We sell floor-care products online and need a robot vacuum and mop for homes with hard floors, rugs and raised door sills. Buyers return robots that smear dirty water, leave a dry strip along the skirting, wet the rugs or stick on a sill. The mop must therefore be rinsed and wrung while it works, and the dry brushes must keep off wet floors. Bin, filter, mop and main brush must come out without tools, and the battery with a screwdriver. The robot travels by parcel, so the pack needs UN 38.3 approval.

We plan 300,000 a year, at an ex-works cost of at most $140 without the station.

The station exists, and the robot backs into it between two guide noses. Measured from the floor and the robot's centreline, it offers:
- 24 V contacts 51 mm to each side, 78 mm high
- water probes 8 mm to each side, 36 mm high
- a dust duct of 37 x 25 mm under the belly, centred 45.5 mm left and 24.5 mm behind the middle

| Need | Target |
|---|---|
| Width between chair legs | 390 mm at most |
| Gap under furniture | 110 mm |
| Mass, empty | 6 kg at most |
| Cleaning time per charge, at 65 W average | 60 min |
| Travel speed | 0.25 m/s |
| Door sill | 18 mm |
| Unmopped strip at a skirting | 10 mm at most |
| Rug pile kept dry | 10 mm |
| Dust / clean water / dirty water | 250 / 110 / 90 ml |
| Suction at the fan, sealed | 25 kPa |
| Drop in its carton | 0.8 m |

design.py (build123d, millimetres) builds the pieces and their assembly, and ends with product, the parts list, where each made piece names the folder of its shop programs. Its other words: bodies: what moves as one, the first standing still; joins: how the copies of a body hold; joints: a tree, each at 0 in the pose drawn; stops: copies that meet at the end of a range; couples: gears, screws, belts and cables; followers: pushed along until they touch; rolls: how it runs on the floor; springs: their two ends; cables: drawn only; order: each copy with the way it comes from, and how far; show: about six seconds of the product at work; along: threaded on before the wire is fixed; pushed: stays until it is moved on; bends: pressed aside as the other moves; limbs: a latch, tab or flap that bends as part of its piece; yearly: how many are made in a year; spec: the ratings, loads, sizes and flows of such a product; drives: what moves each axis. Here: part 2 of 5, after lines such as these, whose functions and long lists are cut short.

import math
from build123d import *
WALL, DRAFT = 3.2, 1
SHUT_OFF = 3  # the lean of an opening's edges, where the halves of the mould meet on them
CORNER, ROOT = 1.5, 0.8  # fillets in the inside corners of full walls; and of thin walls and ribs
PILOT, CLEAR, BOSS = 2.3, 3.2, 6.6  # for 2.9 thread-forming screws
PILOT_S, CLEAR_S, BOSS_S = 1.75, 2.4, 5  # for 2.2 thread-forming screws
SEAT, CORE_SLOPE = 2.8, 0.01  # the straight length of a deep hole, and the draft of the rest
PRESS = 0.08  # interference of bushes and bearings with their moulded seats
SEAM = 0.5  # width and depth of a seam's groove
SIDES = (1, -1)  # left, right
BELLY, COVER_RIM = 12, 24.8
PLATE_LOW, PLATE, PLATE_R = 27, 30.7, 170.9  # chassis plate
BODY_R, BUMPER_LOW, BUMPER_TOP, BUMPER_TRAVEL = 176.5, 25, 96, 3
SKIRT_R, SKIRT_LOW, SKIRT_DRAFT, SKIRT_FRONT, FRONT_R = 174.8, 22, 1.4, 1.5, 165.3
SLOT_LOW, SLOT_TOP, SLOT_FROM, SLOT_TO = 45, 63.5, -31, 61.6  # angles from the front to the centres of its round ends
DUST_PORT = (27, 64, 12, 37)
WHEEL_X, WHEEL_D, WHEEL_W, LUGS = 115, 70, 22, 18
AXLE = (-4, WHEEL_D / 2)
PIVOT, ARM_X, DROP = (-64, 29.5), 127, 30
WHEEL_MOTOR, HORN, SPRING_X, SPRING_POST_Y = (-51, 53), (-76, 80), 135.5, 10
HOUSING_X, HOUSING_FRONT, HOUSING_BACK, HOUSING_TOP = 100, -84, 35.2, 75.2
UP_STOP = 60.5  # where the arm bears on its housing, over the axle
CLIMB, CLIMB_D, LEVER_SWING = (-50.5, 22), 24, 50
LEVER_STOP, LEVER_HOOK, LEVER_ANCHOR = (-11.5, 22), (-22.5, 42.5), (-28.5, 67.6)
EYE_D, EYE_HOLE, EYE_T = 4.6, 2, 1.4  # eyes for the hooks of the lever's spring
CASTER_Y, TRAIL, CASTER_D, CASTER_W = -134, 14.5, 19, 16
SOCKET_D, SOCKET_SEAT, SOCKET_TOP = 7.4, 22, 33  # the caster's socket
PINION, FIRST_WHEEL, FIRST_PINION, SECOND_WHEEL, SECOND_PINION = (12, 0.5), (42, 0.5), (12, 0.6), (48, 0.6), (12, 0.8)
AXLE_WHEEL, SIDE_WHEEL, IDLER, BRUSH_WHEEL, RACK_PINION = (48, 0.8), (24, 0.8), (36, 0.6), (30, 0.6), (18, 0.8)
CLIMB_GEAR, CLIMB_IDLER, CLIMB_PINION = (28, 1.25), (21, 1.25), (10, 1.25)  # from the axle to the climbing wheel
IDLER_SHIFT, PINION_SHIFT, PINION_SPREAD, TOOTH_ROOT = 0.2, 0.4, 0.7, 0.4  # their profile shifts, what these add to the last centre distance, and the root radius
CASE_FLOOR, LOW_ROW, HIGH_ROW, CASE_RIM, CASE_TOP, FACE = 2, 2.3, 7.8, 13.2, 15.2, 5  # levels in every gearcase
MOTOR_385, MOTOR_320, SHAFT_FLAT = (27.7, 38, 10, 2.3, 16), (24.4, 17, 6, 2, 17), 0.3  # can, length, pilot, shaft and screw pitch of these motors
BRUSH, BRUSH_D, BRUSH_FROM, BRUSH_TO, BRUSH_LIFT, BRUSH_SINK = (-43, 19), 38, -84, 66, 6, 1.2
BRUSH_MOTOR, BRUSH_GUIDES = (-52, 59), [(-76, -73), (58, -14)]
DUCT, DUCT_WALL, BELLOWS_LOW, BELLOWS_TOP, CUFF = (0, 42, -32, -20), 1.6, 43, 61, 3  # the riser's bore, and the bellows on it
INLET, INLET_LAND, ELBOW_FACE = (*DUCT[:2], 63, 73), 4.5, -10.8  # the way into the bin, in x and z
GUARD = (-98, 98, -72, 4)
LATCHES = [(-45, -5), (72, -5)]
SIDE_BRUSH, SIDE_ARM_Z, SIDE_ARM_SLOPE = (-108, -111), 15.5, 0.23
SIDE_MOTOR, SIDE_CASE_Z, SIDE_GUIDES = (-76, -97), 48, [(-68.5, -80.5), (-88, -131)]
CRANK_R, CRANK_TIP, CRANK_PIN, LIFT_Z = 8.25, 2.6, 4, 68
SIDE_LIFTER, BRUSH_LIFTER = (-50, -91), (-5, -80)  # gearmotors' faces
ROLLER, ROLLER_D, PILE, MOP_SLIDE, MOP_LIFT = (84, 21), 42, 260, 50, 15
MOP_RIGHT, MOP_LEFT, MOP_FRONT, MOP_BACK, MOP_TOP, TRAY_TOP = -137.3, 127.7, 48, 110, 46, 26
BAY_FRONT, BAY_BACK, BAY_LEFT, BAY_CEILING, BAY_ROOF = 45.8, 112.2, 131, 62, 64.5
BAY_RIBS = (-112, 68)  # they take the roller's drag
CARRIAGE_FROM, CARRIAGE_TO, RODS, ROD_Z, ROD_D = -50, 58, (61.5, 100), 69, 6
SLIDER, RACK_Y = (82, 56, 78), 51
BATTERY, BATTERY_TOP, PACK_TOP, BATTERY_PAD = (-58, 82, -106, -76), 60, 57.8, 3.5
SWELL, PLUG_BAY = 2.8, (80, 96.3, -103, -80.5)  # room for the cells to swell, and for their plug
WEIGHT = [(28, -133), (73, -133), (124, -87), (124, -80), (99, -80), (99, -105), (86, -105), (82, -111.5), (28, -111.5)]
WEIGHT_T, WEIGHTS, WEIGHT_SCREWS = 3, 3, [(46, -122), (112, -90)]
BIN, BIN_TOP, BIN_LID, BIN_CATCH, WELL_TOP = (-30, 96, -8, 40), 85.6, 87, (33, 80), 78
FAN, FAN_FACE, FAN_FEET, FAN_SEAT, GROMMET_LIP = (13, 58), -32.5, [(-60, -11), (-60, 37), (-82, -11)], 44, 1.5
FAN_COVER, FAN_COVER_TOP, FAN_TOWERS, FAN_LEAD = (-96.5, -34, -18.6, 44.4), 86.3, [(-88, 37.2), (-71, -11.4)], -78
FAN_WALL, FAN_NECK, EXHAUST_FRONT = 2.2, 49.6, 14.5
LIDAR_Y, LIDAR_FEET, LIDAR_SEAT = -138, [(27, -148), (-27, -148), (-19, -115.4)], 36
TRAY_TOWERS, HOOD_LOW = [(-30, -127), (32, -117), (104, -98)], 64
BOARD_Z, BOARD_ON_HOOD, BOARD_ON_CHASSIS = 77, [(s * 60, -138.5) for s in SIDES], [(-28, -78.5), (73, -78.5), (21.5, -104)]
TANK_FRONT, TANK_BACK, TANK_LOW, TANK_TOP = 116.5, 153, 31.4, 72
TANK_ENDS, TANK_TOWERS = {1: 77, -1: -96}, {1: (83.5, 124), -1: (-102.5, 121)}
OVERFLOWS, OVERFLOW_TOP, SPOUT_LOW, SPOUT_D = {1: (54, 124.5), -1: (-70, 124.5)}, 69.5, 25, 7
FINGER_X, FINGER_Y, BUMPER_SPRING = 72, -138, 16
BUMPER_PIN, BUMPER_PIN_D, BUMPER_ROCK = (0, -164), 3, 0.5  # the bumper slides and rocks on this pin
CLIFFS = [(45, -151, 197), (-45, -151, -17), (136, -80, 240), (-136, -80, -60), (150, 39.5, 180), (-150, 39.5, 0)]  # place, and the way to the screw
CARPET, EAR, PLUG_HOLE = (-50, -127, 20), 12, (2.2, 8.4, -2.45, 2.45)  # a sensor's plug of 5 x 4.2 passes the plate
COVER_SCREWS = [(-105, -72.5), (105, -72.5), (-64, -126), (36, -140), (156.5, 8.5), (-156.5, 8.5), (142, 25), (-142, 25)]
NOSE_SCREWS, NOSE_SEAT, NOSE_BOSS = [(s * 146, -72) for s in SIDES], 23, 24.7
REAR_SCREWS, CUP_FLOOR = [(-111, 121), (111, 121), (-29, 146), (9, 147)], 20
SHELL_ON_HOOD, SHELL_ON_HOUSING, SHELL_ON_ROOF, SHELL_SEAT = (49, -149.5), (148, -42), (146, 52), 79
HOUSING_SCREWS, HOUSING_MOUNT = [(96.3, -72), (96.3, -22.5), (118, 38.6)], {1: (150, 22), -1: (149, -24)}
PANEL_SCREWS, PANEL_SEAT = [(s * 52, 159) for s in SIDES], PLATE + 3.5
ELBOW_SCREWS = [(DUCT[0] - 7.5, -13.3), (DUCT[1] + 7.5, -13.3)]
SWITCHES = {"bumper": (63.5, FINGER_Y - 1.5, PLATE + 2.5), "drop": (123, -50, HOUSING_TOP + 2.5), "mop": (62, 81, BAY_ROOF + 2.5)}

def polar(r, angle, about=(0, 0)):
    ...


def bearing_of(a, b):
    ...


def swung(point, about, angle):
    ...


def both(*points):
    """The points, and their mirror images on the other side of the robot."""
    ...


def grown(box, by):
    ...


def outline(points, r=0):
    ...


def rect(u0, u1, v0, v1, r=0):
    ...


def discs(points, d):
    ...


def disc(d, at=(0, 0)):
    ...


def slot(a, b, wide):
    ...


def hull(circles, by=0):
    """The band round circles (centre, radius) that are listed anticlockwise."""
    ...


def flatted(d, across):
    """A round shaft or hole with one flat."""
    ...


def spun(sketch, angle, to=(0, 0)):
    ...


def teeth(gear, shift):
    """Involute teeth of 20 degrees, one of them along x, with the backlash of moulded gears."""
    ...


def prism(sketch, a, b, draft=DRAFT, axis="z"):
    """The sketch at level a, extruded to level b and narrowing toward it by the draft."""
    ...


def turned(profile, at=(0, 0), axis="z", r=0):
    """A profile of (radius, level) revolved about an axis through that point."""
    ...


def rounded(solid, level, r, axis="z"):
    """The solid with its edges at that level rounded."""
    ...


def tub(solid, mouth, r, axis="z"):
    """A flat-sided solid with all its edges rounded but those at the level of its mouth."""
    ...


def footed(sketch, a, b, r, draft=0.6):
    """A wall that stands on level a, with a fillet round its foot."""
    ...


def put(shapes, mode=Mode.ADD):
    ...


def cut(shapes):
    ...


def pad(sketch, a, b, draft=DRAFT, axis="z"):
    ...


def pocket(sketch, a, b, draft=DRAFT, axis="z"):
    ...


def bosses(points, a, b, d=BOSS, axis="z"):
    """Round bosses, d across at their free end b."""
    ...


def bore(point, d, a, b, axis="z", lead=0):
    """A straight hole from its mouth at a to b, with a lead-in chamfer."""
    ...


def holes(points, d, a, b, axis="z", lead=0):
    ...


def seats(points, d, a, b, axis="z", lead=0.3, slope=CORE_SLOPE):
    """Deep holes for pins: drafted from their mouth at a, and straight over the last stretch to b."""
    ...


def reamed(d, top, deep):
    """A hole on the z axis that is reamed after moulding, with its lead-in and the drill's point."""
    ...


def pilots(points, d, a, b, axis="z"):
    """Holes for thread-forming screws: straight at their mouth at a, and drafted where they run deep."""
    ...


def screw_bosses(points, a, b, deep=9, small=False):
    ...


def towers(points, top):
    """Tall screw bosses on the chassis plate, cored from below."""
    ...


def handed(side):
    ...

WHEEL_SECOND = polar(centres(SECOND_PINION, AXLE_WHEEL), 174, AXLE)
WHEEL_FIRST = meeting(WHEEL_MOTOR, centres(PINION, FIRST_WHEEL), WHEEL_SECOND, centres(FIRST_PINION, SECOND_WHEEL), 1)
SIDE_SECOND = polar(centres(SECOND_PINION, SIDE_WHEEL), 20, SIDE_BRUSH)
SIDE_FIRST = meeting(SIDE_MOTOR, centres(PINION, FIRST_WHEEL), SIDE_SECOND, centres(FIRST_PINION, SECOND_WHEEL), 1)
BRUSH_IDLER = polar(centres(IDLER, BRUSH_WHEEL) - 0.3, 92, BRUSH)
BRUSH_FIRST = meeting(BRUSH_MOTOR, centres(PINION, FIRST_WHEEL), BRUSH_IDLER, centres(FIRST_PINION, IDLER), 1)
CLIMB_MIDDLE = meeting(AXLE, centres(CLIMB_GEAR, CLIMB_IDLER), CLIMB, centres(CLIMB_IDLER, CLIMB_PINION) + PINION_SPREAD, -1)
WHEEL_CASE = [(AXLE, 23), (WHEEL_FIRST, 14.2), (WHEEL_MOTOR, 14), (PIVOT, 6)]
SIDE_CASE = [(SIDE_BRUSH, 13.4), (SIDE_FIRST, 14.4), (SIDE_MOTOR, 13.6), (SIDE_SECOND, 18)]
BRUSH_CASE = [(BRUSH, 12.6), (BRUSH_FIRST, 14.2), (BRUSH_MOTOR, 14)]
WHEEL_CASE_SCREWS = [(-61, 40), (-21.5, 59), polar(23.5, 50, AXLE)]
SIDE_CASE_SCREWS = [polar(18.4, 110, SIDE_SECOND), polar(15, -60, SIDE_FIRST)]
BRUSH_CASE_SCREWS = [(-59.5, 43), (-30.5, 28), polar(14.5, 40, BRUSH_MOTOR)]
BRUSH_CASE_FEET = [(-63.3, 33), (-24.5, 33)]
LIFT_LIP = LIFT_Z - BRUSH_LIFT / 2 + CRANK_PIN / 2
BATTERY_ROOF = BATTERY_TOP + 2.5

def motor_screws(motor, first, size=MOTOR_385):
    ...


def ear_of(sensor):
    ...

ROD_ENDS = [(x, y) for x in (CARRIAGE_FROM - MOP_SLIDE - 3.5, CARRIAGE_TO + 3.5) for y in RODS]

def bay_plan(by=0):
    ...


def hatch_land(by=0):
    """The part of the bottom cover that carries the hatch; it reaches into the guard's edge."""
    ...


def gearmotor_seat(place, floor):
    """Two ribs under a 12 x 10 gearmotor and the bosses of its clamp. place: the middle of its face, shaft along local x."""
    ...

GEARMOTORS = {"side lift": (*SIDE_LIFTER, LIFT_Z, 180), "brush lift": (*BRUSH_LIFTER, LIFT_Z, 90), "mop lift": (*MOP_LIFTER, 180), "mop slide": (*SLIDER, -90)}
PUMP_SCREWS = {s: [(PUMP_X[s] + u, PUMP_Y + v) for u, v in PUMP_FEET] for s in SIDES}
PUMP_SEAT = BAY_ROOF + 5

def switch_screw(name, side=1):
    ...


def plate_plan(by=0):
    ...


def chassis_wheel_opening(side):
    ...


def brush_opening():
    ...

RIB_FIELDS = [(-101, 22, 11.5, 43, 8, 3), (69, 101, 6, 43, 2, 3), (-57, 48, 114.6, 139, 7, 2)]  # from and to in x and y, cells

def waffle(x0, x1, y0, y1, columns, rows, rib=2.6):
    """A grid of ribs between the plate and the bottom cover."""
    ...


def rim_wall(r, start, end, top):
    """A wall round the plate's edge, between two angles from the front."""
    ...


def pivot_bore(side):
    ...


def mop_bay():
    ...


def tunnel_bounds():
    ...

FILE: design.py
def battery_pocket():
    """It holds the pack by its ends; between them the cells have 4 mm to swell in."""
    x0, x1, y0, y1 = grown(BATTERY, 0.6)
    pack, swell, plug = [tub(prism(rect(*bay), PLATE_LOW, BATTERY_TOP + 0.2, 0.6), PLATE_LOW, 1) for bay in ((x0, x1, y0, y1), (x0 + 6, x1 - 6, y0 - SWELL, y1 - 5), PLUG_BAY)]
    return pack + swell + plug


def fan_gate(by=0):
    """The gate in the fan cover's end wall; the chassis fills it up to the fan."""
    half = FAN_NECK / 2 + 1.3 + by
    return prism(rect(FAN_COVER[1] - FAN_WALL - 4, FAN_COVER[1] + 5, FAN[0] - half, FAN[0] + half), PLATE, FAN[1], SHUT_OFF)


def make_chassis():
    (py, pz), stroke_end = PIVOT, CARRIAGE_FROM - MOP_SLIDE
    with BuildPart() as part:
        pad(plate_plan() + rect(-7, 7, BUMPER_PIN[1] - 4, BUMPER_PIN[1] + 2, 1.5), PLATE_LOW, PLATE, 0)
        # Tunnel of the mop, open in the middle for its carriage
        x, y = HOUSING_SCREWS[2]
        lands = prism([rect(s * x - 4, s * x + 4, y, BAY_FRONT) for s in SIDES], PLATE, PLATE + CORNER + 1, 0)  # the wheel housings' lugs lie here
        put((footed(bay_plan(3.6), PLATE, BAY_ROOF, CORNER) - lands + prism(bay_plan(3.6), PLATE, BAY_ROOF, 0.6)) & tunnel_bounds())
        cut(rounded(mop_bay(), BAY_CEILING, CORNER))
        pad([rect(x - 1.6, x + 1.6, *ends) for x in BAY_RIBS for ends in ((BAY_FRONT - 1.5, MOP_FRONT - 0.25), (MOP_BACK + 0.25, BAY_BACK + 1.5))], BAY_CEILING, PLATE_LOW, 0.6)
        pocket(rect(stroke_end, CARRIAGE_TO, BAY_FRONT + 0.3, BAY_BACK - 0.3), BAY_ROOF, BAY_CEILING - CORNER, 0)
        pad([rect(x - 3.5, x + 3.5, y - 5.2, y + 5.2) for x, y in ROD_ENDS], BAY_ROOF, ROD_Z + 2)
        pocket([rect(stroke_end - 5.2, CARRIAGE_TO + 5.2, y - ROD_D / 2 - 0.08, y + ROD_D / 2 + 0.08) for y in RODS], ROD_Z + 2, ROD_Z - ROD_D / 2, 0.6)
        gearmotor_seat(GEARMOTORS["mop slide"], BAY_ROOF)
        pad(rect(SLIDER[0] - 4, SLIDER[0] + 4, RACK_Y - 6.4, RACK_Y - 3.6), BAY_ROOF, SLIDER[2] - 1.5)  # keeps the pinion on its shaft
        screw_bosses(both(SHELL_ON_ROOF)[1:], BAY_ROOF, SHELL_SEAT, 14)
        screw_bosses(PUMP_SCREWS[1] + PUMP_SCREWS[-1], BAY_ROOF, PUMP_SEAT, 6, small=True)
        screw_bosses([switch_screw("mop")], BAY_ROOF, SWITCHES["mop"][2], 5, small=True)
        # Battery pocket, with the brushes' lift motors and the main board on its roof
        x0, x1, y0, y1 = grown(BATTERY, 2.8)
        for plan in (rect(x0 - 0.8, x1 + 1.4, y0 - 0.6, y1, 3.5), rect(x0 + 5.4, x1 - 5.4, y0 - SWELL, y1 - 9, 2), rect(*grown(PLUG_BAY, 2.6), 3.5)):
            put(footed(plan, PLATE, BATTERY_ROOF, CORNER))
        cut(battery_pocket())
        for name in ("side lift", "brush lift"):
            gearmotor_seat(GEARMOTORS[name], BATTERY_ROOF)
        screw_bosses(BOARD_ON_CHASSIS, BATTERY_ROOF, BOARD_Z, 14)
        dips = [spun(rect(0.4, 7.8, 1.5, 11.5), turn, (x, y)) for x, y, _, turn in (GEARMOTORS["side lift"], GEARMOTORS["brush lift"])]  # the cranks swing into these
        pocket([rect(BATTERY[1] + 1, PLUG_BAY[1] - 1, PLUG_BAY[2] + 6, PLUG_BAY[3] - 1, 1), *dips], BATTERY_ROOF, BATTERY_TOP, 0)  # the battery's plug reaches the board from below
        # Openings
        pocket([chassis_wheel_opening(s) for s in SIDES] + [brush_opening(), rect(*grown(DUST_PORT, 1.5), 2), rect(-43, 43, 160, 180)], PLATE_LOW, PLATE + CORNER, 0)
        pocket([rect(*sorted((s * 88, s * 103)), -48, -34) for s in SIDES], PLATE, 29.2, 0)  # the wheel motors sink into these
        pocket([rect(x - 6, x + 6, y + 1.2, y + 7.8) for x, y in LATCHES], PLATE_LOW, LATCH_TOP + BRUSH_LIFT + 0.2, 0)  # the guard's latches and hooks rise into these
        pocket([rect(x - 6.5, x + 6.5, GUARD[2] - 0.4, GUARD[2] + 5) for x in FRONT_HOOKS], PLATE_LOW, PLATE + CORNER, 0)
        pocket([slot(SIDE_BRUSH, polar(30, bearing_of((0, 0), SIDE_BRUSH), SIDE_BRUSH), 29)], PLATE_LOW, PLATE, 0)
        pocket([rect(s * FINGER_X - 4.7, s * FINGER_X + 4.7, FINGER_Y - 2.6, FINGER_Y + BUMPER_TRAVEL) for s in SIDES], PLATE_LOW, PLATE, 0)
        pocket(slot(polar(0.2, -90, BUMPER_PIN), polar(BUMPER_TRAVEL + 0.2, 90, BUMPER_PIN), BUMPER_PIN_D + 0.35), PLATE_LOW, PLATE - 1.1)
        pocket([spun(rect(*PLUG_HOLE, 0.5), c[2], c[:2]) for c in CLIFFS] + [disc(7, CARPET[:2])], PLATE_LOW, PLATE + CORNER, 0)
        # Lugs of the wheel arms, and ribs that tie the front to the back
        lugs = [rect(*sorted((s * a, s * b)), py - 5.6, py + (6.5 if a < 110 else 4.5)) for s in SIDES for a, b in ((104.5, 110), (142.4, 146.5))]
        pad(lugs, PLATE, pz + 4.8)
        pad(lugs, PLATE_LOW, pz - 4.8, 0)
        pad([disc(BOSS_S, (x, y)) + rect(*sorted((s * 142.4, s * 146.5)), y, py) for s, (x, y) in zip(SIDES, NOSE_SCREWS)], PLATE_LOW, NOSE_BOSS, 0)
        pilots(NOSE_SCREWS, PILOT_S, NOSE_BOSS, PLATE)
        for side in SIDES:
            cut(pivot_bore(side))
        pad([rect(s * 101 - 1, s * 101 + 1, -66, 41) for s in SIDES] + [rect(-104, 104, 113.4, 115.6)], PLATE_LOW, 21, 0.6)
        for field in RIB_FIELDS:
            waffle(*field)
        # Dark wall behind the side brush
        out = bearing_of((0, 0), SIDE_BRUSH)
        pad((disc(37, SIDE_BRUSH) - disc(33, SIDE_BRUSH)) & spun(rect(-30, 0, -30, 30), out, SIDE_BRUSH), PLATE, SIDE_CASE_Z - 3, 0.6)
        # Seat of the caster's socket, spring channels, and the guides of both brushes
        bosses([(0, CASTER_Y)], PLATE_LOW, SOCKET_SEAT, 12)
        holes([(0, CASTER_Y)], SOCKET_D, SOCKET_SEAT, PLATE, lead=0.3)
        end = FINGER_Y + BUMPER_SPRING
        pad([rect(s * FINGER_X - 5.3, s * FINGER_X + 5.3, FINGER_Y + 4, end + 2) - rect(s * FINGER_X - 3.3, s * FINGER_X + 3.3, FINGER_Y, end) for s in SIDES], PLATE, 38, 0.6)
        bosses(BRUSH_GUIDES, PLATE, 44, 8)
        seats(BRUSH_GUIDES, 4.2, PLATE_LOW, 44)
        bosses(SIDE_GUIDES, PLATE, SIDE_CASE_Z - 0.3, 7)
        holes(SIDE_GUIDES, SIDE_PIN[0] - 0.06, SIDE_CASE_Z - 0.3, PLATE_LOW, lead=0.3)
        # Well of the bin, rim walls, and ribs under and behind the tanks
        x0, x1, y0, y1 = BIN
        well = rect(x0 - 3, x1 + 3.2, y0 - 3.2, y1 + 3.2) - rect(x0 + 0.3, x1 - 0.3, y0 + 0.3, y1 + 4)
        put(footed(well - rect(x0 - 4, x0 + 2, y0 - 4, y1 + 4), PLATE, WELL_TOP, ROOT))
        pocket(rect(INLET[0] - 13, INLET[1] + 13, y0 - 5, y0 + 2), WELL_TOP, INLET[2] - INLET_LAND - 1, 0.6)
        screw_bosses(ELBOW_SCREWS, PLATE, BELLOWS_TOP, 6, small=True)
        pocket(discs(ELBOW_SCREWS, 3), PLATE_LOW, PLATE + 8, 0.6)
        put((prism(rect(FAN_COVER[1] - FAN_WALL, FAN_COVER[1], *FAN_COVER[2:]), PLATE, FAN[1] - 8, 0.6) & fan_gate()) - bore(FAN, FAN_NECK, FAN_FACE, FAN_FACE - 9, "x"))
        pad([rect(x0 - 1.6, x0 + 0.4, y0 + 2, y0 + 8), rect(x0 - 1.6, x0 + 0.4, y1 - 8, y1 - 2), rect(-24, 20, y1 - 0.4, y1 + 3)], PLATE, 35)
        rim_wall(FRONT_R - 0.1, -27, 53, SLOT_LOW - WALL)
        for start, end in ((133, 156), (204, 224)):  # their ends back the rear panel
            rim_wall(170.2, start, end, 85)
        x, y = polar(168.5, 224 - 90)
        put(footed(rect(x - 1.6, x + 1.6, BAY_BACK + 2.5, y + 0.5), PLATE, BAY_ROOF - 1, ROOT))  # ties the right one to the tunnel
        pad([rect(-90, 72, y - 0.8, y + 0.8) for y in (123, 138)], PLATE, TANK_LOW, 0)
        holes(list(OVERFLOWS.values()), SPOUT_D + 0.8, TANK_LOW, PLATE_LOW)
        put([footed(rect(s * 30 - 15, s * 30 + 15, TANK_BACK - 0.2, TANK_BACK + 3), PLATE, 68, CORNER) for s in SIDES])
        # Screw bosses; webs tie those that stand close to a wall
        for (x, y), wall, top in ((FAN_TOWERS[0], BAY_FRONT - 2, BAY_ROOF - 1), (TANK_TOWERS[-1], BAY_BACK + 2, BAY_ROOF - 1), (FAN_FEET[1], BAY_FRONT - 2, FAN_SEAT - 3),
                                  (LIDAR_FEET[2], BATTERY[2] - SWELL - 1.5, LIDAR_SEAT - 1)):
            pad(rect(x - 3.1, x + 3.1, *sorted((y, wall))), PLATE, top, 0.6)
        x, y = TRAY_TOWERS[2]
        pad(rect(PLUG_BAY[1] + 1.5, x, y - 3.1, y + 3.1), PLATE, HOOD_LOW - WALL - 1, 0.6)
        x, y = switch_screw("bumper")
        pad([rect(*sorted((s * x, s * (FINGER_X - 4))), y - 2, y + 2.3) for s in SIDES], PLATE, SWITCHES["bumper"][2] - 0.3, 0)
        x, y = HOUSING_SCREWS[1]
        pad([rect(*sorted((s * x, s * 101)), y - 3.1, y + 3.1) for s in SIDES], PLATE_LOW, 23.8, 0)
        towers(TRAY_TOWERS, HOOD_LOW - WALL)
        towers(list(TANK_TOWERS.values()), TANK_TOP)
        towers([SHELL_ON_ROOF], SHELL_SEAT)
        towers(FAN_TOWERS, FAN_COVER_TOP - FAN_WALL)
        screw_bosses(FAN_FEET, PLATE, FAN_SEAT - GROMMET_LIP, 12.5)
        bosses(WEIGHT_SCREWS, PLATE, PLATE + 6.5)
        pilots(WEIGHT_SCREWS, PILOT, PLATE_LOW, PLATE + 4.5)
        screw_bosses(LIDAR_FEET, PLATE, LIDAR_SEAT, 9)
        screw_bosses(COVER_SCREWS + REAR_SCREWS, PLATE_LOW, CUP_FLOOR + 2, PLATE - CUP_FLOOR - 2)
        screw_bosses(PANEL_SCREWS, PLATE, PANEL_SEAT, PANEL_SEAT - PLATE_LOW)
        bosses(both(*HOUSING_SCREWS), PLATE_LOW, 23.5)
        pilots(both(*HOUSING_SCREWS), PILOT, PLATE, 23.5)
        screw_bosses([switch_screw("bumper", s) for s in SIDES], PLATE, SWITCHES["bumper"][2], 5, small=True)
        ears = [ear_of(c) for c in [*CLIFFS, CARPET]]
        bosses(ears, PLATE, PLATE + 2, BOSS_S)
        holes(ears, PILOT_S, PLATE_LOW, PLATE + 2, lead=0.3)
    return part.part


def make_counterweight():
    """A stack of these keeps the caster on the floor when the tanks are full and the mop is raised."""
    with BuildPart() as part:
        pad(outline(WEIGHT, 2), 0, WEIGHT_T, 0)
        holes(WEIGHT_SCREWS, 3.4, 0, WEIGHT_T)
    return part.part

# ---------------------------------------------------------------- Gears and gearcases

GEAR_PIN, PIN_FLOOR, AXLE_SEATS = 2, 0.6, (5, 6, 7)  # the axle's ends, journals and middle
GATE_R, GATE_ROOM = {FIRST_WHEEL: 5.5, AXLE_WHEEL: 10.6, CLIMB_IDLER: 7.3}, 0.3  # with the end play, it clears a stub of 0.5


def gear_web(gear, low, top, hub):
    """Cores a wheel from its upper face, down to a web."""
    pocket(disc(gear[1] * (gear[0] - 3.1) - 3) - disc(hub), top, low + 2, 3)


def gate_groove(at, wheel, floor, axis):
    """A wheel is gated on its lower face, halfway out; the gate's stub runs in this groove of the floor."""
    r = GATE_R[wheel]
    cut(turned([(r - 2.1, floor), (r - 1.3, floor - GATE_ROOM), (r + 1.3, floor - GATE_ROOM), (r + 2.1, floor)], at, axis))


def make_pinion(shaft=MOTOR_385[3]):
    with BuildPart() as part:
        pad(teeth(PINION, 0.3), LOW_ROW, LOW_ROW + FACE, 0)
        pocket(flatted(shaft - 0.06, shaft - 0.06 - SHAFT_FLAT), LOW_ROW, LOW_ROW + FACE, 0)  # the motor's shaft, with its flat
        cut(turned([(0, LOW_ROW), (shaft / 2 + 0.15, LOW_ROW), (0, LOW_ROW + shaft / 2 + 0.15)]))
    return part.part


def make_first_gear():
    with BuildPart() as part:
        pad(teeth(FIRST_WHEEL, -0.3), LOW_ROW, LOW_ROW + 4, 0)
        gear_web(FIRST_WHEEL, LOW_ROW, LOW_ROW + 4, 9.4)
        pad(teeth(FIRST_PINION, 0.3), LOW_ROW + 4, HIGH_ROW + FACE, 0)
        holes([(0, 0)], GEAR_PIN + 0.15, LOW_ROW, HIGH_ROW + FACE, lead=0.2)
    return part.part


def make_second_gear():
    with BuildPart() as part:
        pad(teeth(SECOND_WHEEL, -0.3), HIGH_ROW, HIGH_ROW + FACE, 0)
        gear_web(SECOND_WHEEL, HIGH_ROW, HIGH_ROW + FACE, 5.6)
        pad(teeth(SECOND_PINION, 0.3), LOW_ROW, HIGH_ROW, 0)
        pad(disc(5), LOW_ROW, CASE_FLOOR + 0.1, 0)  # thrust collar
        holes([(0, 0)], GEAR_PIN + 0.15, CASE_FLOOR + 0.1, HIGH_ROW + FACE, lead=0.2)
    return part.part


def make_axle_gear():
    with BuildPart() as part:
        pad(teeth(AXLE_WHEEL, -0.3), LOW_ROW, LOW_ROW + FACE, 0)
        gear_web(AXLE_WHEEL, LOW_ROW, LOW_ROW + FACE, 12)
        bosses([(0, 0)], LOW_ROW + FACE, HIGH_ROW + FACE, 11.4)
        seats([(0, 0)], AXLE_SEATS[2] - 0.1, HIGH_ROW + FACE, LOW_ROW)
    return part.part


def make_idler():
    with BuildPart() as part:
        pad(teeth(IDLER, -0.3), HIGH_ROW, HIGH_ROW + FACE, 0)
        gear_web(IDLER, HIGH_ROW, HIGH_ROW + FACE, 5.4)
        bosses([(0, 0)], HIGH_ROW, LOW_ROW, 5)
        holes([(0, 0)], GEAR_PIN + 0.15, LOW_ROW, HIGH_ROW + FACE, lead=0.2)
    return part.part


SQUARE = 5.4


def square(by=0):
    return rect(-SQUARE / 2 - by, SQUARE / 2 + by, -SQUARE / 2 - by, SQUARE / 2 + by, 0.6)


def make_brush_gear():
    with BuildPart() as part:
        pad(teeth(BRUSH_WHEEL, -0.3), HIGH_ROW, HIGH_ROW + FACE, 0)
        gear_web(BRUSH_WHEEL, HIGH_ROW, HIGH_ROW + FACE, 8)
        bosses([(0, 0)], HIGH_ROW, 1.5, 10.2)
        pad(disc(8 + PRESS), 1.5, -5, 0)  # seat of the bearing 688
        pad(square(), -5, -13, 4)  # tapered, so that the brush can be tilted off it
        pocket(disc(4.8), HIGH_ROW + FACE, -3, 0.6)
        pocket(disc(2), -13, -4.5, 0.6)
    return part.part


SLEEVE_LOW, SLEEVE_TOP, SIDE_SHAFT_END, SIDE_NECK_LOW, SIDE_GEAR_TOP = 23, 45, 17.5, 38, LOW_ROW + FACE - 0.4


def make_side_gear():
    shoulder, end = SLEEVE_LOW + 2 - SIDE_CASE_Z, SIDE_SHAFT_END - SIDE_CASE_Z
    with BuildPart() as part:
        pad(teeth(SIDE_WHEEL, -0.3), LOW_ROW, SIDE_GEAR_TOP, 0)
        gear_web(SIDE_WHEEL, LOW_ROW, SIDE_GEAR_TOP, 8)
        pad(disc(8), LOW_ROW, shoulder, 0.6)
        pad(square(), shoulder, end, 0.6)
        pocket(disc(4.4), SIDE_GEAR_TOP, shoulder + 3.5, 0.6)
        pilots([(0, 0)], PILOT_S, end, end + 9)
    return part.part


def gearcase(shape, screws, pins, motor, first, base, axis, draft=0.6, size=MOTOR_385):
    """A tub with its gear pins' seats, the motor's seat and the bosses of its lid."""
    pad(hull(shape), base, base + CASE_RIM, draft, axis)
    cut(rounded(prism(hull(shape, -1.85), base + CASE_RIM, base + CASE_FLOOR, draft, axis), base + CASE_FLOOR, ROOT, axis))
    bosses(screws, base, base + CASE_RIM, BOSS_S, axis)
    pilots(screws, PILOT_S, base + CASE_RIM, base + 4, axis)
    holes(pins, GEAR_PIN - 0.02, base + CASE_FLOOR, base + PIN_FLOOR, axis)
    gate_groove(first, FIRST_WHEEL, base + CASE_FLOOR, axis)
    holes([motor], size[2] + 0.1, base, base + CASE_FLOOR, axis, 0.3)
    holes(motor_screws(motor, first, size), 2.7, base, base + CASE_FLOOR, axis)


def gearcase_lid(shape, screws, pins, base, axis):
    pad([hull(shape, -0.1), *[disc(BOSS_S + 0.4, p) for p in screws]], base + CASE_RIM, base + CASE_TOP, 0, axis)
    holes(screws, CLEAR_S, base + CASE_RIM, base + CASE_TOP, axis)
    holes(pins, GEAR_PIN - 0.02, base + CASE_RIM, base + CASE_TOP - PIN_FLOOR + 0.05, axis, 0.2)  # the pins are shut in, and held at both ends


# ---------------------------------------------------------------- Wheel modules

HORN_R, HORN_T, BUSH_D, BUSH_LONG = 4, 3, 9, 6
LEVER_X, LEVER_T = ARM_X + CASE_TOP + 0.3, 3.6
CLIMB_X, CLIMB_FACE, IDLER_FACE = LEVER_X + LEVER_T + 0.3, 4, 3.6  # the gears outside the lever; the idler runs behind the tyre
PIN_PLAY, HEAD_PLAY, HEAD_SUNK = 0.2, 0.1, 1  # of idler and climbing wheel on their pins, and along them
EYE_X = (LEVER_X + (LEVER_T - EYE_T) / 2, LEVER_X + (LEVER_T + EYE_T) / 2)
HORN_DROPPED = swung(HORN, PIVOT, -DROP)


def make_wheel_arm(side=1):
    with BuildPart() as part:
        gearcase(WHEEL_CASE, WHEEL_CASE_SCREWS, [WHEEL_FIRST, WHEEL_SECOND], WHEEL_MOTOR, WHEEL_FIRST, ARM_X, "x")
        pad(hull([(HORN, HORN_R), ((-66.5, 58), 6.5)]) - hull(WHEEL_CASE, -1), ARM_X, ARM_X + HORN_T, 0, "x")
        pad(rect(AXLE[0] - 3.5, AXLE[0] + 3.5, 50, UP_STOP) - hull(WHEEL_CASE, -1), ARM_X, ARM_X + CASE_RIM, 0.6, "x")  # the robot's weight bears here
        bosses([HORN], ARM_X + HORN_T, SPRING_X + 3.5, 4, "x")
        bosses([PIVOT], ARM_X, ARM_X + CASE_RIM, 9, "x")
        bosses([PIVOT], ARM_X, 110.3, 8.4, "x")
        seats([PIVOT], 4.2, ARM_X + CASE_RIM, 110.3, "x")
        bosses([AXLE], ARM_X, ARM_X - 5, 13, "x")
        holes([AXLE], BUSH_D - PRESS, ARM_X + CASE_FLOOR, ARM_X + CASE_FLOOR - BUSH_LONG, "x", 0.3)
        holes([AXLE], 7, ARM_X - 5, ARM_X, "x")
        gate_groove(AXLE, AXLE_WHEEL, ARM_X + CASE_FLOOR, "x")
        handed(side)
    return part.part


EYE_POST = polar(5.2, 170, LEVER_ANCHOR)


def anchor_eye():
    return slot(EYE_POST, LEVER_ANCHOR, EYE_D) - hull(WHEEL_CASE)


def make_arm_cover(side=1):
    face = ARM_X + CASE_TOP
    with BuildPart() as part:
        gearcase_lid(WHEEL_CASE, WHEEL_CASE_SCREWS, [WHEEL_FIRST, WHEEL_SECOND], ARM_X, "x")
        bosses([AXLE], face, CLIMB_X - 0.2, 12.9, "x")  # the lever swings on it
        holes([AXLE], BUSH_D - PRESS, ARM_X + CASE_RIM, CLIMB_X, "x", 0.3)
        holes([PIVOT], 4.2, face, ARM_X + CASE_RIM, "x", 0.3)
        bosses([LEVER_STOP], face, LEVER_X + LEVER_T, 3.5, "x")
        pad(slot(polar(5, 255, EYE_POST), EYE_POST, 3.4), ARM_X + CASE_RIM, EYE_X[1], 0.6, "x")
        pad(anchor_eye(), *EYE_X, 0, "x")
        holes([LEVER_ANCHOR], EYE_HOLE, *EYE_X, "x")
        handed(side)
    return part.part


def hook_eye():
    return slot(LEVER_HOOK, polar(4, -62, LEVER_HOOK), EYE_D)


def make_climbing_lever(side=1):
    """Its tyre leads by 4 mm. When a threshold blocks that, the gears carry the lever down with the axle and raise the robot by up to 21 mm; the spring brings it back."""
    shape = [(7.5, 40), (-3, 47), (-16, 42.5), (-25, 38), (-37, 42.5), (-54, 29.5), (-58.5, 21), (-54, 15), (-45, 16), (-32, 19.5), (-20, 16), (-13, 9.5), (-4, 10.5), (6.5, 28)]
    stop_r, start = math.dist(LEVER_STOP, AXLE), bearing_of(AXLE, LEVER_STOP)
    with BuildSketch() as way:
        SlotArc(Edge.make_three_point_arc(*[polar(stop_r, start - LEVER_SWING * k / 2, AXLE) for k in range(3)]), 3.75)
    with BuildPart() as part:
        pad(outline(shape, 3), LEVER_X, LEVER_X + LEVER_T, DRAFT, "x")
        pad(hook_eye(), *EYE_X, 0, "x")
        pocket(way.sketch, LEVER_X, LEVER_X + LEVER_T, 0.6, "x")
        holes([AXLE], 13.25, LEVER_X, LEVER_X + LEVER_T, "x", 0.3)
        pocket(disc(28, AXLE) - disc(15, AXLE), LEVER_X + LEVER_T, LEVER_X + LEVER_T - GATE_ROOM, 45, "x")  # the stub of the climbing gear's gate runs in it
        gate_groove(CLIMB_MIDDLE, CLIMB_IDLER, LEVER_X + LEVER_T, "x")
        bosses([CLIMB], LEVER_X + LEVER_T, CLIMB_X - HEAD_PLAY, 8, "x")  # it holds the tyre clear of the idler
        for at, pin, mouth in ((CLIMB, CLIMB_PIN, CLIMB_X - HEAD_PLAY), (CLIMB_MIDDLE, IDLER_PIN, LEVER_X + LEVER_T)):
            holes([at], pin[0] - 0.03, mouth, LEVER_X, "x", 0.2)
        holes([LEVER_HOOK], EYE_HOLE, *EYE_X, "x")
        handed(side)
    return part.part


def climbing_teeth(gear, shift):
    """Teeth with rounded roots."""
    face = teeth(gear, shift)
    return face.fillet_2d(TOOTH_ROOT, face.vertices().group_by(lambda v: math.hypot(v.X, v.Y), tol_digits=3)[0])


def make_climbing_gear():
    with BuildPart() as part:
        pad(climbing_teeth(CLIMB_GEAR, -IDLER_SHIFT), 0, CLIMB_FACE, 0)
        pocket(disc(24.6) - disc(10), CLIMB_FACE, 2.4, 3)
        holes([(0, 0)], AXLE_SEATS[0] - 0.05, 0, CLIMB_FACE, lead=0.3)
    return part.part


def make_climbing_idler():
    """It makes the climbing wheel turn the way the drive wheel does."""
    with BuildPart() as part:
        pad(climbing_teeth(CLIMB_IDLER, IDLER_SHIFT), 0, IDLER_FACE, 0)
        pocket(disc(16.8) - disc(10.6), IDLER_FACE, 2.4, 3)
        holes([(0, 0)], IDLER_PIN[0] + PIN_PLAY, IDLER_FACE, 0, lead=0.3)
    return part.part


CLIMB_WIDE = CLIMB_FACE + 3


def climbing_rim():
    """It backs the pinion's teeth; its notches, over the gaps between them, key the tyre."""
    count = CLIMB_PINION[0]
    return disc(16.4) - discs([polar(8.5, 360 * (k + 0.5) / count) for k in range(count)], 2.4)


def make_climbing_hub():
    with BuildPart() as part:
        pad(climbing_teeth(CLIMB_PINION, PINION_SHIFT), 0, CLIMB_FACE, 0)
        pad(climbing_rim(), CLIMB_FACE, CLIMB_WIDE, 0)
        pocket(disc(11), CLIMB_WIDE, CLIMB_WIDE - HEAD_SUNK, 3)
        holes([(0, 0)], CLIMB_PIN[0] + PIN_PLAY, CLIMB_WIDE - HEAD_SUNK, 0, lead=0.3)
    return part.part


def climbing_tread(count=12):
    points = [polar(r, 360 * k / count + a) for k in range(count) for r, a in ((CLIMB_D / 2 - 2.2, -10), (CLIMB_D / 2, -4), (CLIMB_D / 2, 4), (CLIMB_D / 2 - 2.2, 10))]
    return prism(outline(points), CLIMB_WIDE, CLIMB_FACE, 0.6)


def make_climbing_tyre():
    with BuildPart() as part:
        put(climbing_tread())
        pocket(climbing_rim(), CLIMB_FACE, CLIMB_WIDE, 0)
    return part.part


def pin_profile(d, long):
    """Its origin is under the head."""
    head, high = 0.8 * d, 0.35 * d
    return [(0, -long), (d / 2 - 0.25, -long), (d / 2, 0.4 - long), (d / 2, -0.15), (d / 2 + 0.15, 0), (head - 0.2, 0), (head, 0.2), (head, high - 0.3), (head - 0.3, high), (0, high)]


def solid_of(profile):
    with BuildPart() as part:
        put(turned(profile))
    return part.part


def headed_pin(d, long):
    return solid_of(pin_profile(d, long))


def dowel_profile(d, long):
    return [(0, 0), (d * 0.4, 0), (d / 2, d * 0.1), (d / 2, long - d * 0.1), (d * 0.4, long), (0, long)]


def dowel(d, long):
    return solid_of(dowel_profile(d, long))


CLIMB_PIN, IDLER_PIN = [(d, CLIMB_X - LEVER_X + hub + HEAD_PLAY) for d, hub in ((4, CLIMB_WIDE - HEAD_SUNK), (5, IDLER_FACE))]  # pressed in flush with the lever's back
CASTER_PIN, SIDE_PIN, PIVOT_PIN, WHEEL_PIN, BRUSH_PIN = (4, 23), (3, 32), (4, 44), (3, 22), (4, 28)  # all but the pivot pin are knurled where they sit in plastic


def make_climbing_pin():
    return headed_pin(*CLIMB_PIN)


def make_climbing_idler_pin():
    return headed_pin(*IDLER_PIN)


def stem_profile(d, long):
    """Its origin is under the bead, whose slopes spread the socket's fingers both ways."""
    return [(0, -long), (d / 2 - 0.25, -long), (d / 2, 0.4 - long), (d / 2, 0), (d / 2 + 0.5, 0.3), (d / 2 + 0.5, 0.8), (d / 2 - 0.2, 1.8), (0, 1.8)]


def make_caster_pin():
    return solid_of(stem_profile(*CASTER_PIN))


def make_side_guide_pin():
    return headed_pin(*SIDE_PIN)


def make_pivot_pin():
    """It slips in, and the wheel housing stands before its head: with that unscrewed, the module comes out."""
    return headed_pin(*PIVOT_PIN)


def make_wheel_pin():
    return dowel(*WHEEL_PIN)


def make_brush_guide_pin():
    return dowel(*BRUSH_PIN)


HUB_D = 58
AXLE_STEPS = (108.5, 121.5, ARM_X + LOW_ROW, ARM_X + HIGH_ROW + FACE, CLIMB_X, CLIMB_X + CLIMB_FACE)  # along x: hub, bush, gear, bush, climbing gear
AXLE_LEVELS = [x - AXLE_STEPS[0] for x in AXLE_STEPS]


def axle_profile(stock=0):
    """stock: what is left on the journals for grinding."""
    end, journal, middle, z = AXLE_SEATS[0] / 2, AXLE_SEATS[1] / 2 + stock, AXLE_SEATS[2] / 2, AXLE_LEVELS
    return [(0, 0), (end - 0.4, 0), (end, 0.4), (end, z[1] - 0.3), (end + 0.2, z[1]), (journal, z[1]), (journal, z[2]), (middle - 0.2, z[2]), (middle, z[2] + 0.3), (middle, z[3] - 0.3),
            (middle - 0.2, z[3]), (journal, z[3]), (journal, z[4]), (end + 0.2, z[4]), (end, z[4] + 0.3), (end, z[5] - 0.4), (end - 0.4, z[5]), (0, z[5])]


def make_axle():
    with BuildPart() as part:
        put(turned(axle_profile()))
    return part.part


HUB_SEAT = (AXLE_SEATS[0] - 0.05, AXLE_STEPS[1] - WHEEL_X, AXLE_LEVELS[1] + 0.7)


def hub_body():
    return prism(disc(HUB_D), -WHEEL_W / 2, WHEEL_W / 2, 0.6)


def make_wheel_hub():
    floor, boss = -WHEEL_W / 2 + 2.5, AXLE_STEPS[1] - WHEEL_X
    with BuildPart() as part:
        put(hub_body())
        cut(rounded(prism(disc(HUB_D - 5), WHEEL_W / 2, floor), floor, CORNER))
        pad([spun(rect(-27, 27, -0.9, 0.9), 60 * k) for k in range(3)], floor, boss - 2, 0.6)
        bosses([(0, 0)], floor, boss, 10)
        cut(reamed(*HUB_SEAT))
    return part.part


def make_tyre():
    step = 360 / LUGS
    with BuildPart() as part:
        for row in SIDES:
            lugs = [step * (k + (row > 0) / 2) for k in range(LUGS)]
            with BuildSketch() as tread:
                with BuildLine():
                    for a in lugs:
                        ThreePointArc(*[polar(WHEEL_D / 2, a + t) for t in (-4.4, 0, 4.4)])
                        Polyline(polar(WHEEL_D / 2, a + 4.4), polar(31.6, a + 5.8), polar(31.6, a + step - 5.8), polar(WHEEL_D / 2, a + step - 4.4))
                make_face()
                add(discs([polar(WHEEL_D / 2, a + t) for a in lugs for t in (-1.6, 1.6)], 0.9), mode=Mode.SUBTRACT)  # sipes
            pad(tread.sketch, 0, row * WHEEL_W / 2, 0.6)
            pocket([spun(rect(30.2, 32.2, u - 0.7, u + 0.7), a) for a in lugs for u in (-1.25, 1.25)], row * WHEEL_W / 2, row * (WHEEL_W / 2 - 2), 0)  # windows in the flank
        cut(hub_body())
    return part.part


def housing_plan(by=0, r=0):
    return outline([(HOUSING_X + by, HOUSING_FRONT + by), (141 - by * 0.7, HOUSING_FRONT + by), (151.6 - by, -64 + by * 0.3), (160 - by, -14), (158 - by, HOUSING_BACK - by), (HOUSING_X + by, HOUSING_BACK - by)], r)


def housing_body(side, by=0):
    """The housing as a solid; with by, the room inside that wall. The right one slopes behind the wheel, where the fan's air passes."""
    body, corner = prism(housing_plan(by), PLATE, HOUSING_TOP - by, 0.6), EXHAUST_FRONT + HOUSING_TOP - by * math.sqrt(2)
    if side < 0:
        body &= prism(outline([(-100, 0), (corner, 0), (corner - 100, 100), (-100, 100)]), 90, 170, 0, "x")
    return tub(body.solid(), PLATE, CORNER if by else 4)


def housing_ways():
    """For the motor and for the climbing wheel; what is left in the second shuts the pivot pin in."""
    return [prism(rect(HOUSING_X - 4, HOUSING_X + 8, -66.8, -26), PLATE, 68, SHUT_OFF),
            prism(rect(142, 165, -72.3, -29.7) - rect(148.4, 166, PIVOT[0] - 3, PIVOT[0] + 4), PLATE, 38, SHUT_OFF)]


def make_wheel_housing(side=1):
    ceiling, (hy, hz) = HOUSING_TOP - WALL, HORN
    with BuildPart() as part:
        put(housing_body(side))
        cut(housing_body(side, WALL))
        pad([slot((x, y), (x + 4, y) if x < HOUSING_X else (x, y - 4), 6.8) - housing_plan(1, 3) for x, y in HOUSING_SCREWS], PLATE, PLATE + 2.5, 0)
        holes(HOUSING_SCREWS, CLEAR, PLATE, PLATE + 2.5)
        # Ways for the motor, the climbing wheel and the horn
        cut(housing_ways())
        pocket(rect(ARM_X - 0.6, SPRING_X + 4.4, hy - HORN_R, HORN_DROPPED[0] + HORN_R) & housing_plan(WALL + 0.8), HOUSING_TOP, ceiling - CORNER, 0)
        # The rib that stands on the arm, the stop of the dropped horn, the spring's post, a fence that keeps the harness off the spring, and bosses
        put(footed(rect(ARM_X - 0.2, 157.2, AXLE[0] - 1.6, AXLE[0] + 1.6), ceiling, UP_STOP, CORNER))
        pad(rect(ARM_X - 1, ARM_X + HORN_T + 1.5, HORN_DROPPED[0] + HORN_R, HORN_DROPPED[0] + HORN_R + 3.6), HOUSING_TOP, hz + 2, 0.6)
        bosses([(SPRING_X, SPRING_POST_Y)], HOUSING_TOP, hz + 4.5, 4.4)
        pad(rect(117, 119, -42, SPRING_POST_Y), HOUSING_TOP, hz + 4.5)
        mount = HOUSING_MOUNT[side]
        bosses([mount], ceiling, ceiling - 3.5, BOSS_S)
        screw_bosses([SHELL_ON_HOUSING], HOUSING_TOP - 1, SHELL_SEAT, 9.5)
        pilots([mount], PILOT_S, HOUSING_TOP, ceiling - 3.5)
        screw_bosses([switch_screw("drop")], HOUSING_TOP, SWITCHES["drop"][2], SWITCHES["drop"][2] - ceiling, small=True)
        handed(side)
    return part.part


CASTER_RIM = 26  # under a knock the rim bears on the chassis
SOCKET_LOW = SOCKET_SEAT - 1.4
CASTER_SEAT = (CASTER_PIN[0] - 0.04, SOCKET_LOW - 0.1, 11)


def caster_bowl(by=0):
    """The dome as a solid; with by, the room inside that wall. Its leading side is a ramp of 35 degrees, for thresholds."""
    dome = [(15.5 - by * 0.3, 4.5 + by), (20.8 - by * 0.75, 8 + by * 0.7), (23.6 - by * 0.95, 14.5 + by * 0.25), (24.2 - by, CASTER_RIM)]
    ramp = [(18.5, 3.8 + by * 1.2), polar(40, 35, (18.5, 3.8 + by * 1.2))]
    return turned([(0, dome[0][1]), *dome, (0, CASTER_RIM)]) & turned([(0, ramp[0][1]), *ramp, (0, ramp[1][1])], (0, 8))


def make_caster_fork():
    with BuildPart() as part:
        put(caster_bowl())
        cut(caster_bowl(2))
        side = CASTER_W / 2 + 0.4
        put(prism(rect(-side - 2.6, side + 2.6, 2.2, 30), 4.5, SOCKET_LOW - 0.6, 0.6) & caster_bowl())
        bosses([(0, 0)], 6.5, CASTER_SEAT[1], 7.8)
        pocket(rect(-side - 0.2, side + 0.2, 4.4, 30), CASTER_RIM, 4.5, 0.6)
        cut(reamed(*CASTER_SEAT))
        pocket(disc(2.6), 10, 6.5)
        holes([(TRAIL, CASTER_D / 2)], WHEEL_PIN[0] - 0.06, 25, -25, "x")
    return part.part


def make_caster_socket():
    """Its two fingers hold the stem's bead; a pull by hand draws the caster out."""
    r, root = CASTER_PIN[0] / 2 + 0.1, SOCKET_SEAT + 5
    with BuildPart() as part:
        put(turned([(r + 0.5, SOCKET_LOW), (6, SOCKET_LOW), (6, SOCKET_SEAT), ((SOCKET_D + PRESS) / 2, SOCKET_SEAT), ((SOCKET_D + PRESS) / 2, root - 0.8), (r + 1.15, root),
                    (r + 1.05, SOCKET_TOP), (r, SOCKET_TOP), (r, root), (r + 0.4, SOCKET_SEAT + 2), (r + 0.4, SOCKET_LOW + 0.1)]))
        pocket(rect(-0.7, 0.7, -5, 5), SOCKET_TOP, root)
    return part.part


def make_caster_wheel():
    r, half = CASTER_D / 2, CASTER_W / 2
    with BuildPart() as part:
        with BuildSketch(Plane.XZ):
            with BuildLine():
                ThreePointArc((r - 1.6, -half), (r, 0), (r - 1.6, half))
                Polyline((r - 1.6, half), (1.6, half), (1.6, -half), (r - 1.6, -half))
            make_face()
        revolve(axis=Axis.Z)
        for side in SIDES:
            pocket(disc(12.2) - disc(6.8), side * half, side * 1.2, 2)
    return part.part


# ---------------------------------------------------------------- Brushes

FLANGE_LOW, LEDGE, LATCH_TOP = BELLY + WALL, 22.2, 23
FRONT_HOOKS, HOOK_WIDE = (-58, 48), 9
BRUSH_CAP_X = BRUSH_FROM + 2.6
BRUSH_TUBE = (-71.5, 57.5)


def arch(r):
    y, z = BRUSH
    return (disc(2 * r, BRUSH) & rect(y - r, y + r, z + 0.5, z + r)) + outline([(y - r - 0.1, FLANGE_LOW), (y + r + 0.1, FLANGE_LOW), (y + math.sqrt(r * r - 0.25), z + 0.5), (y - math.sqrt(r * r - 0.25), z + 0.5)])


def keyhole(centre, r, low):
    """A round seat that opens downward."""
    y, z = centre
    return disc(2 * r, centre) + outline([(y - r - 0.15, low), (y + r + 0.15, low), (y + r, z), (y - r, z)])


def duct_plan(by=0):
    return rect(*grown(DUCT, by), 4 + by)


def lift_hook_zone(top):
    """The hook that the crank lifts tapers toward its lip."""
    x = BRUSH_LIFTER[0] - CRANK_R + 0.5
    return prism(rect(x - 7.2, x + 7.2, -78, -59), FLANGE_LOW, top, SHUT_OFF)


def make_brush_housing():
    r, flange_top = BRUSH_D / 2 + 1.5, FLANGE_LOW + WALL
    between = lambda a, b: prism(rect(a, b, -90, 10), FLANGE_LOW, 80, 0.6)
    with BuildPart() as part:
        put(prism(arch(r + WALL), BRUSH_FROM, BRUSH_TO, 0, "x") & between(BRUSH_FROM, 80))
        pad(duct_plan(3), FLANGE_LOW, BELLOWS_LOW, 0.6)
        pad(duct_plan(DUCT_WALL), BELLOWS_LOW, BELLOWS_LOW + CUFF, 0.6)
        # Feet for the gearcase, and the hook that the crank lifts
        put([prism(rect(BRUSH_TO - 8, BRUSH_TO + 3, fy - 2.5, fy + 2.5), 22, fz + 2.6, 0.6) & Solid.make_box(20, 100, 50, Plane((BRUSH_TO - 20, -90, 0))) for fy, fz in BRUSH_CASE_FEET])
        hook = outline([(-66.6, FLANGE_LOW), (-67.4, LIFT_LIP), (-72.7, LIFT_LIP), (-72.7, LIFT_LIP + 2.8), (-64.6, LIFT_LIP + 2.8), (-63.4, FLANGE_LOW)])
        put(prism(hook, BRUSH_FROM, BRUSH_TO, 0, "x") & lift_hook_zone(80))
        # Flange, with the ledges for the guard's latches and the seats of the guide pins
        (ax, ay), (bx, by) = BRUSH_GUIDES
        pad([rect(BRUSH_FROM + 1, BRUSH_TO, -21, -16), rect(bx - 9, BRUSH_TO, -21, -9), rect(ax - 4, ax + 4, ay, -65)]
            + [rect(lx - 7, lx + 7, -19, ly + 1.85) for lx, ly in LATCHES] + [rect(hx - 6, hx + 6, -70.4, -65) for hx in FRONT_HOOKS], FLANGE_LOW, flange_top, 0)
        pad([rect(hx - 6, hx + 6, -70.4, -68.6) for hx in FRONT_HOOKS], flange_top, LEDGE, 0.6)
        bosses(BRUSH_GUIDES, FLANGE_LOW, PLATE_LOW - BRUSH_LIFT, 8)
        holes(BRUSH_GUIDES, BRUSH_PIN[0] - 0.06, PLATE_LOW - BRUSH_LIFT, FLANGE_LOW + 1.2, lead=0.3)
        # Chamber and suction duct
        cut(prism(arch(r), BRUSH_FROM, BRUSH_TO, 0, "x") & between(BRUSH_FROM + 2.2, BRUSH_TO - 2))
        pocket(duct_plan(0.3), FLANGE_LOW, BELLOWS_LOW + CUFF, 0.6)
        # Seats of the brush's bearings
        put(prism(arch(r + 1), BRUSH_CAP_X, BRUSH_CAP_X + 8, 0, "x") & between(BRUSH_CAP_X + 3, BRUSH_CAP_X + 5.4))
        pocket(keyhole(BRUSH, 10.05, FLANGE_LOW), BRUSH_CAP_X + 1, BRUSH_CAP_X + 7, 0, "x")
        pocket(keyhole(BRUSH, 10, FLANGE_LOW), BRUSH_TO - 4, BRUSH_TO, 0, "x")
        holes(BRUSH_CASE_FEET, PILOT_S, BRUSH_TO, BRUSH_TO - 6, "x", 0.3)
    return part.part


GUARD_LOW, GUARD_SEAM, GUARD_PADS, GUARD_HOLES = 4, 84, (-70, -3, 51), [(-87, -64), (70, -64)]


def front_hook(x):
    """A springy arm, whose ramp lets go when the guard is pulled down."""
    points = [(0, FLANGE_LOW), (0.07, LEDGE - 0.13), (0.8, LEDGE + 0.6), (0.8, LEDGE + 0.9), (0, LEDGE + 2.1), (-0.95, LEDGE + 2.1), (-1.15, FLANGE_LOW)]
    return prism(outline([(GUARD[2] + 1.4 + u, z) for u, z in points]), x - 6, x + 6, 0, "x") & prism(rect(x - HOOK_WIDE / 2, x + HOOK_WIDE / 2, -90, 10), FLANGE_LOW, 30, SHUT_OFF)


def latch(x, y):
    """A spring like an upturned U. A finger in the window pushes its free leg back, and the barb leaves the housing's flange."""
    catch, under = FLANGE_LOW + WALL + 0.03, LATCH_TOP - 1.2
    points = [(7.3, FLANGE_LOW), (7.15, under + 0.4), (6.35, LATCH_TOP), (2.9, LATCH_TOP), (2.1, under + 0.4), (2.05, catch + 2.2), (1.2, catch + 0.4), (1.2, catch), (2, catch), (2.07, BELLY),
              (3.2, BELLY), (3.3, under - 0.3), (3.6, under), (5.6, under), (5.9, under - 0.3), (6, FLANGE_LOW)]
    return prism(outline([(y + u, z) for u, z in points]), x - 6, x + 6, 0, "x") & prism(rect(x - HOOK_WIDE / 2, x + HOOK_WIDE / 2, -90, 10), BELLY, 30, SHUT_OFF)


def guard_holes():
    return prism(discs(GUARD_HOLES, 2.1), GUARD_LOW, BELLY, SHUT_OFF)


def make_brush_guard():
    x0, x1, y0, y1 = GUARD
    y, z = BRUSH
    with BuildPart() as part:
        pad(rect(*GUARD, 2.5) - hatch_land(0.5), BELLY, FLANGE_LOW, 0)
        put(footed(rect(x0 + 1.5, x1 - 1.5, y - 26, y + 26, 9), BELLY, GUARD_LOW, ROOT, 40))
        cut(prism(rect(GUARD_SEAM, GUARD_SEAM + SEAM, y0 - 1, y1 + 1), 0, BELLY + SEAM, 0) - part.part.moved(Pos(0, 0, SEAM)))
        pocket([rect(x, x + 9.5, -6.5, -0.5, 0.6) for x in GUARD_PADS], BELLY, BELLY + 0.3, 0)
        plan = rect(x0 + 4.2, x1 - 4.2, y - 23.3, y + 23.3, 7)
        cut(rounded(rounded(prism(plan, BELLY, GUARD_LOW + 2, 40), GUARD_LOW + 2, CORNER) + prism(plan, BELLY, FLANGE_LOW, 0), BELLY, CORNER))
        pocket(rect(-76, 60, y - 16, y + 16, 5), GUARD_LOW, GUARD_LOW + 2, 0)
        # Walls that close the chamber's ends; one holds up the bearing cap
        inside = prism(rect(x0, x1, y - 25, y + 25), BELLY, GUARD_LOW + 1, 40) + prism(rect(x0, x1, y - 25, y + 25), BELLY, FLANGE_LOW, 0)
        put([footed(rect(x - 1, x + 1, y - 30, y + 30), GUARD_LOW + 2, FLANGE_LOW, ROOT) & inside for x in (BRUSH_CAP_X + 2.5, BRUSH_TO - 1.4)])
        holes([BRUSH], 20.1, BRUSH_CAP_X, BRUSH_CAP_X + 5, "x")
        holes([BRUSH], 20.1, BRUSH_TO - 4, BRUSH_TO + 1, "x")
        pocket([rect(lx - 10, lx + 10, ly - 5, ly + 6, 0) for lx, ly in LATCHES] + [rect(hx - 5.5, hx + 5.5, -70.6, -69.3) for hx in FRONT_HOOKS], BELLY - ROOT, FLANGE_LOW, 0)
        cut(guard_holes())
        put([latch(*p) for p in LATCHES] + [front_hook(hx) for hx in FRONT_HOOKS])
    return part.part

def make_brush_gearcase():
    with BuildPart() as part:
        gearcase(BRUSH_CASE, BRUSH_CASE_SCREWS, [BRUSH_FIRST, BRUSH_IDLER], BRUSH_MOTOR, BRUSH_FIRST, BRUSH_TO, "x")
        pad([slot(p, (BRUSH[0], p[1]), 6.2) - hull(BRUSH_CASE, -1) for p in BRUSH_CASE_FEET], BRUSH_TO, BRUSH_TO + CASE_FLOOR, 0, "x")
        holes(BRUSH_CASE_FEET, CLEAR_S, BRUSH_TO, BRUSH_TO + CASE_FLOOR, "x")
        bosses([BRUSH], BRUSH_TO, BRUSH_TO - 5, 19.6, "x")
        holes([BRUSH], 16 - PRESS, BRUSH_TO + CASE_FLOOR, BRUSH_TO - 3.5, "x", 0.3)
        holes([BRUSH], 13.6, BRUSH_TO - 5, BRUSH_TO, "x")
    return part.part


def make_brush_gearcase_lid():
    with BuildPart() as part:
        gearcase_lid(BRUSH_CASE, BRUSH_CASE_SCREWS, [BRUSH_FIRST, BRUSH_IDLER], BRUSH_TO, "x")
        bosses([BRUSH], BRUSH_TO + CASE_RIM, BRUSH_TO + HIGH_ROW + 1, 4.3, "x")
    return part.part


BRUSH_TUBE_D, TUBE_WALL, BRUSH_SLEEVE_D, BLADES, TWIST = 22, 2, 26.6, 3, 170
BRUSH_LONG = BRUSH_TUBE[1] - BRUSH_TUBE[0]


def tube(d, wall, long):
    with BuildPart() as part:
        with BuildSketch():
            Circle(d / 2)
            Circle(d / 2 - wall, mode=Mode.SUBTRACT)
        extrude(amount=long)
    return part.part


def make_brush_tube():
    return tube(BRUSH_TUBE_D, TUBE_WALL, BRUSH_LONG)


def twisted(sketch):
    return Solid.extrude_linear_with_rotation(sketch.face(), (0, 0, 0), (0, 0, BRUSH_LONG), TWIST)


def sleeve_body():
    blade = outline([(12, -1.5), (17.3, -0.8), (17.3, 0.8), (12, 1.5)])
    return twisted(disc(BRUSH_SLEEVE_D) + [spun(blade, 360 / BLADES * (k + 0.5)) for k in range(BLADES)])


def make_brush_sleeve():
    with BuildPart() as part:
        put(sleeve_body())
        holes([(0, 0)], BRUSH_TUBE_D, -1, BRUSH_LONG + 1)
    return part.part


def make_bristle_strip():
    with BuildPart() as part:
        put(twisted(outline([(BRUSH_SLEEVE_D / 2 + 0.01, -1.2), (18.7, -2.2), (18.7, 2.2), (BRUSH_SLEEVE_D / 2 + 0.01, 1.2)])))
    return part.part


def tube_plug(d, flange):
    """A cup that enters a tube of that bore from z = 0 toward -z, with a flange outside it."""
    pad(disc(flange), 0, 2, 0)
    pad(disc(d - 0.06), 0, -3, 0)
    pad(disc(d - 0.06), -3, -9, 2)
    pocket(disc(d - 4.2), -9, 0, 1)


def make_brush_drive_plug():
    with BuildPart() as part:
        tube_plug(BRUSH_TUBE_D - 2 * TUBE_WALL, 30)
        pad(disc(10.4), 0, -6.5)
        pocket(square(0.15), 2, -6.5, 0.6)
    return part.part


def make_brush_idle_plug():
    with BuildPart() as part:
        tube_plug(BRUSH_TUBE_D - 2 * TUBE_WALL, 30)
        pad(disc(10.6), 2, 3, 6)
        pad(disc(8 + PRESS), 3, 3 + SEAT, 0)  # seat of the bearing 688
        pad(disc(8 + PRESS), 3 + SEAT, 8, 0.6)
        pocket(disc(4.4), 0, 6, 1)
    return part.part


def make_bearing_cap():
    with BuildPart() as part:
        pad(disc(20), 0, 6.9, 0.6)
        seats([(0, 0)], 16 - PRESS, 6.9, 1.9, slope=0.05)
        pocket(disc(13.2), 1.9, 1.2, 10)
    return part.part


SIDE_SLEEVE_TOP = SIDE_CASE_Z + 15  # lifted, it meets the heads of the guide pins


def make_side_gearcase():
    with BuildPart() as part:
        gearcase(SIDE_CASE, SIDE_CASE_SCREWS, [SIDE_FIRST, SIDE_SECOND], SIDE_MOTOR, SIDE_FIRST, SIDE_CASE_Z, "z", DRAFT, MOTOR_320)
        pad([slot(p, polar(8, bearing_of(p, SIDE_MOTOR), p), 7) - hull(SIDE_CASE, -1) for p in SIDE_GUIDES], SIDE_CASE_Z, SIDE_CASE_Z + 2.5, 0)
        bosses(SIDE_GUIDES, SIDE_CASE_Z, SIDE_SLEEVE_TOP, 6.2)
        seats(SIDE_GUIDES, SIDE_PIN[0] + 0.2, SIDE_CASE_Z, SIDE_SLEEVE_TOP, slope=0.015)
        bosses([SIDE_BRUSH], SIDE_CASE_Z, SIDE_NECK_LOW, 12)
        pocket(disc(8.2, SIDE_BRUSH), SIDE_CASE_Z + CASE_FLOOR, SIDE_NECK_LOW, 0.6)
    return part.part


SIDE_HOOK = (SIDE_LIFTER[0] - 12.3, SIDE_LIFTER[1] - CRANK_R + 0.5)
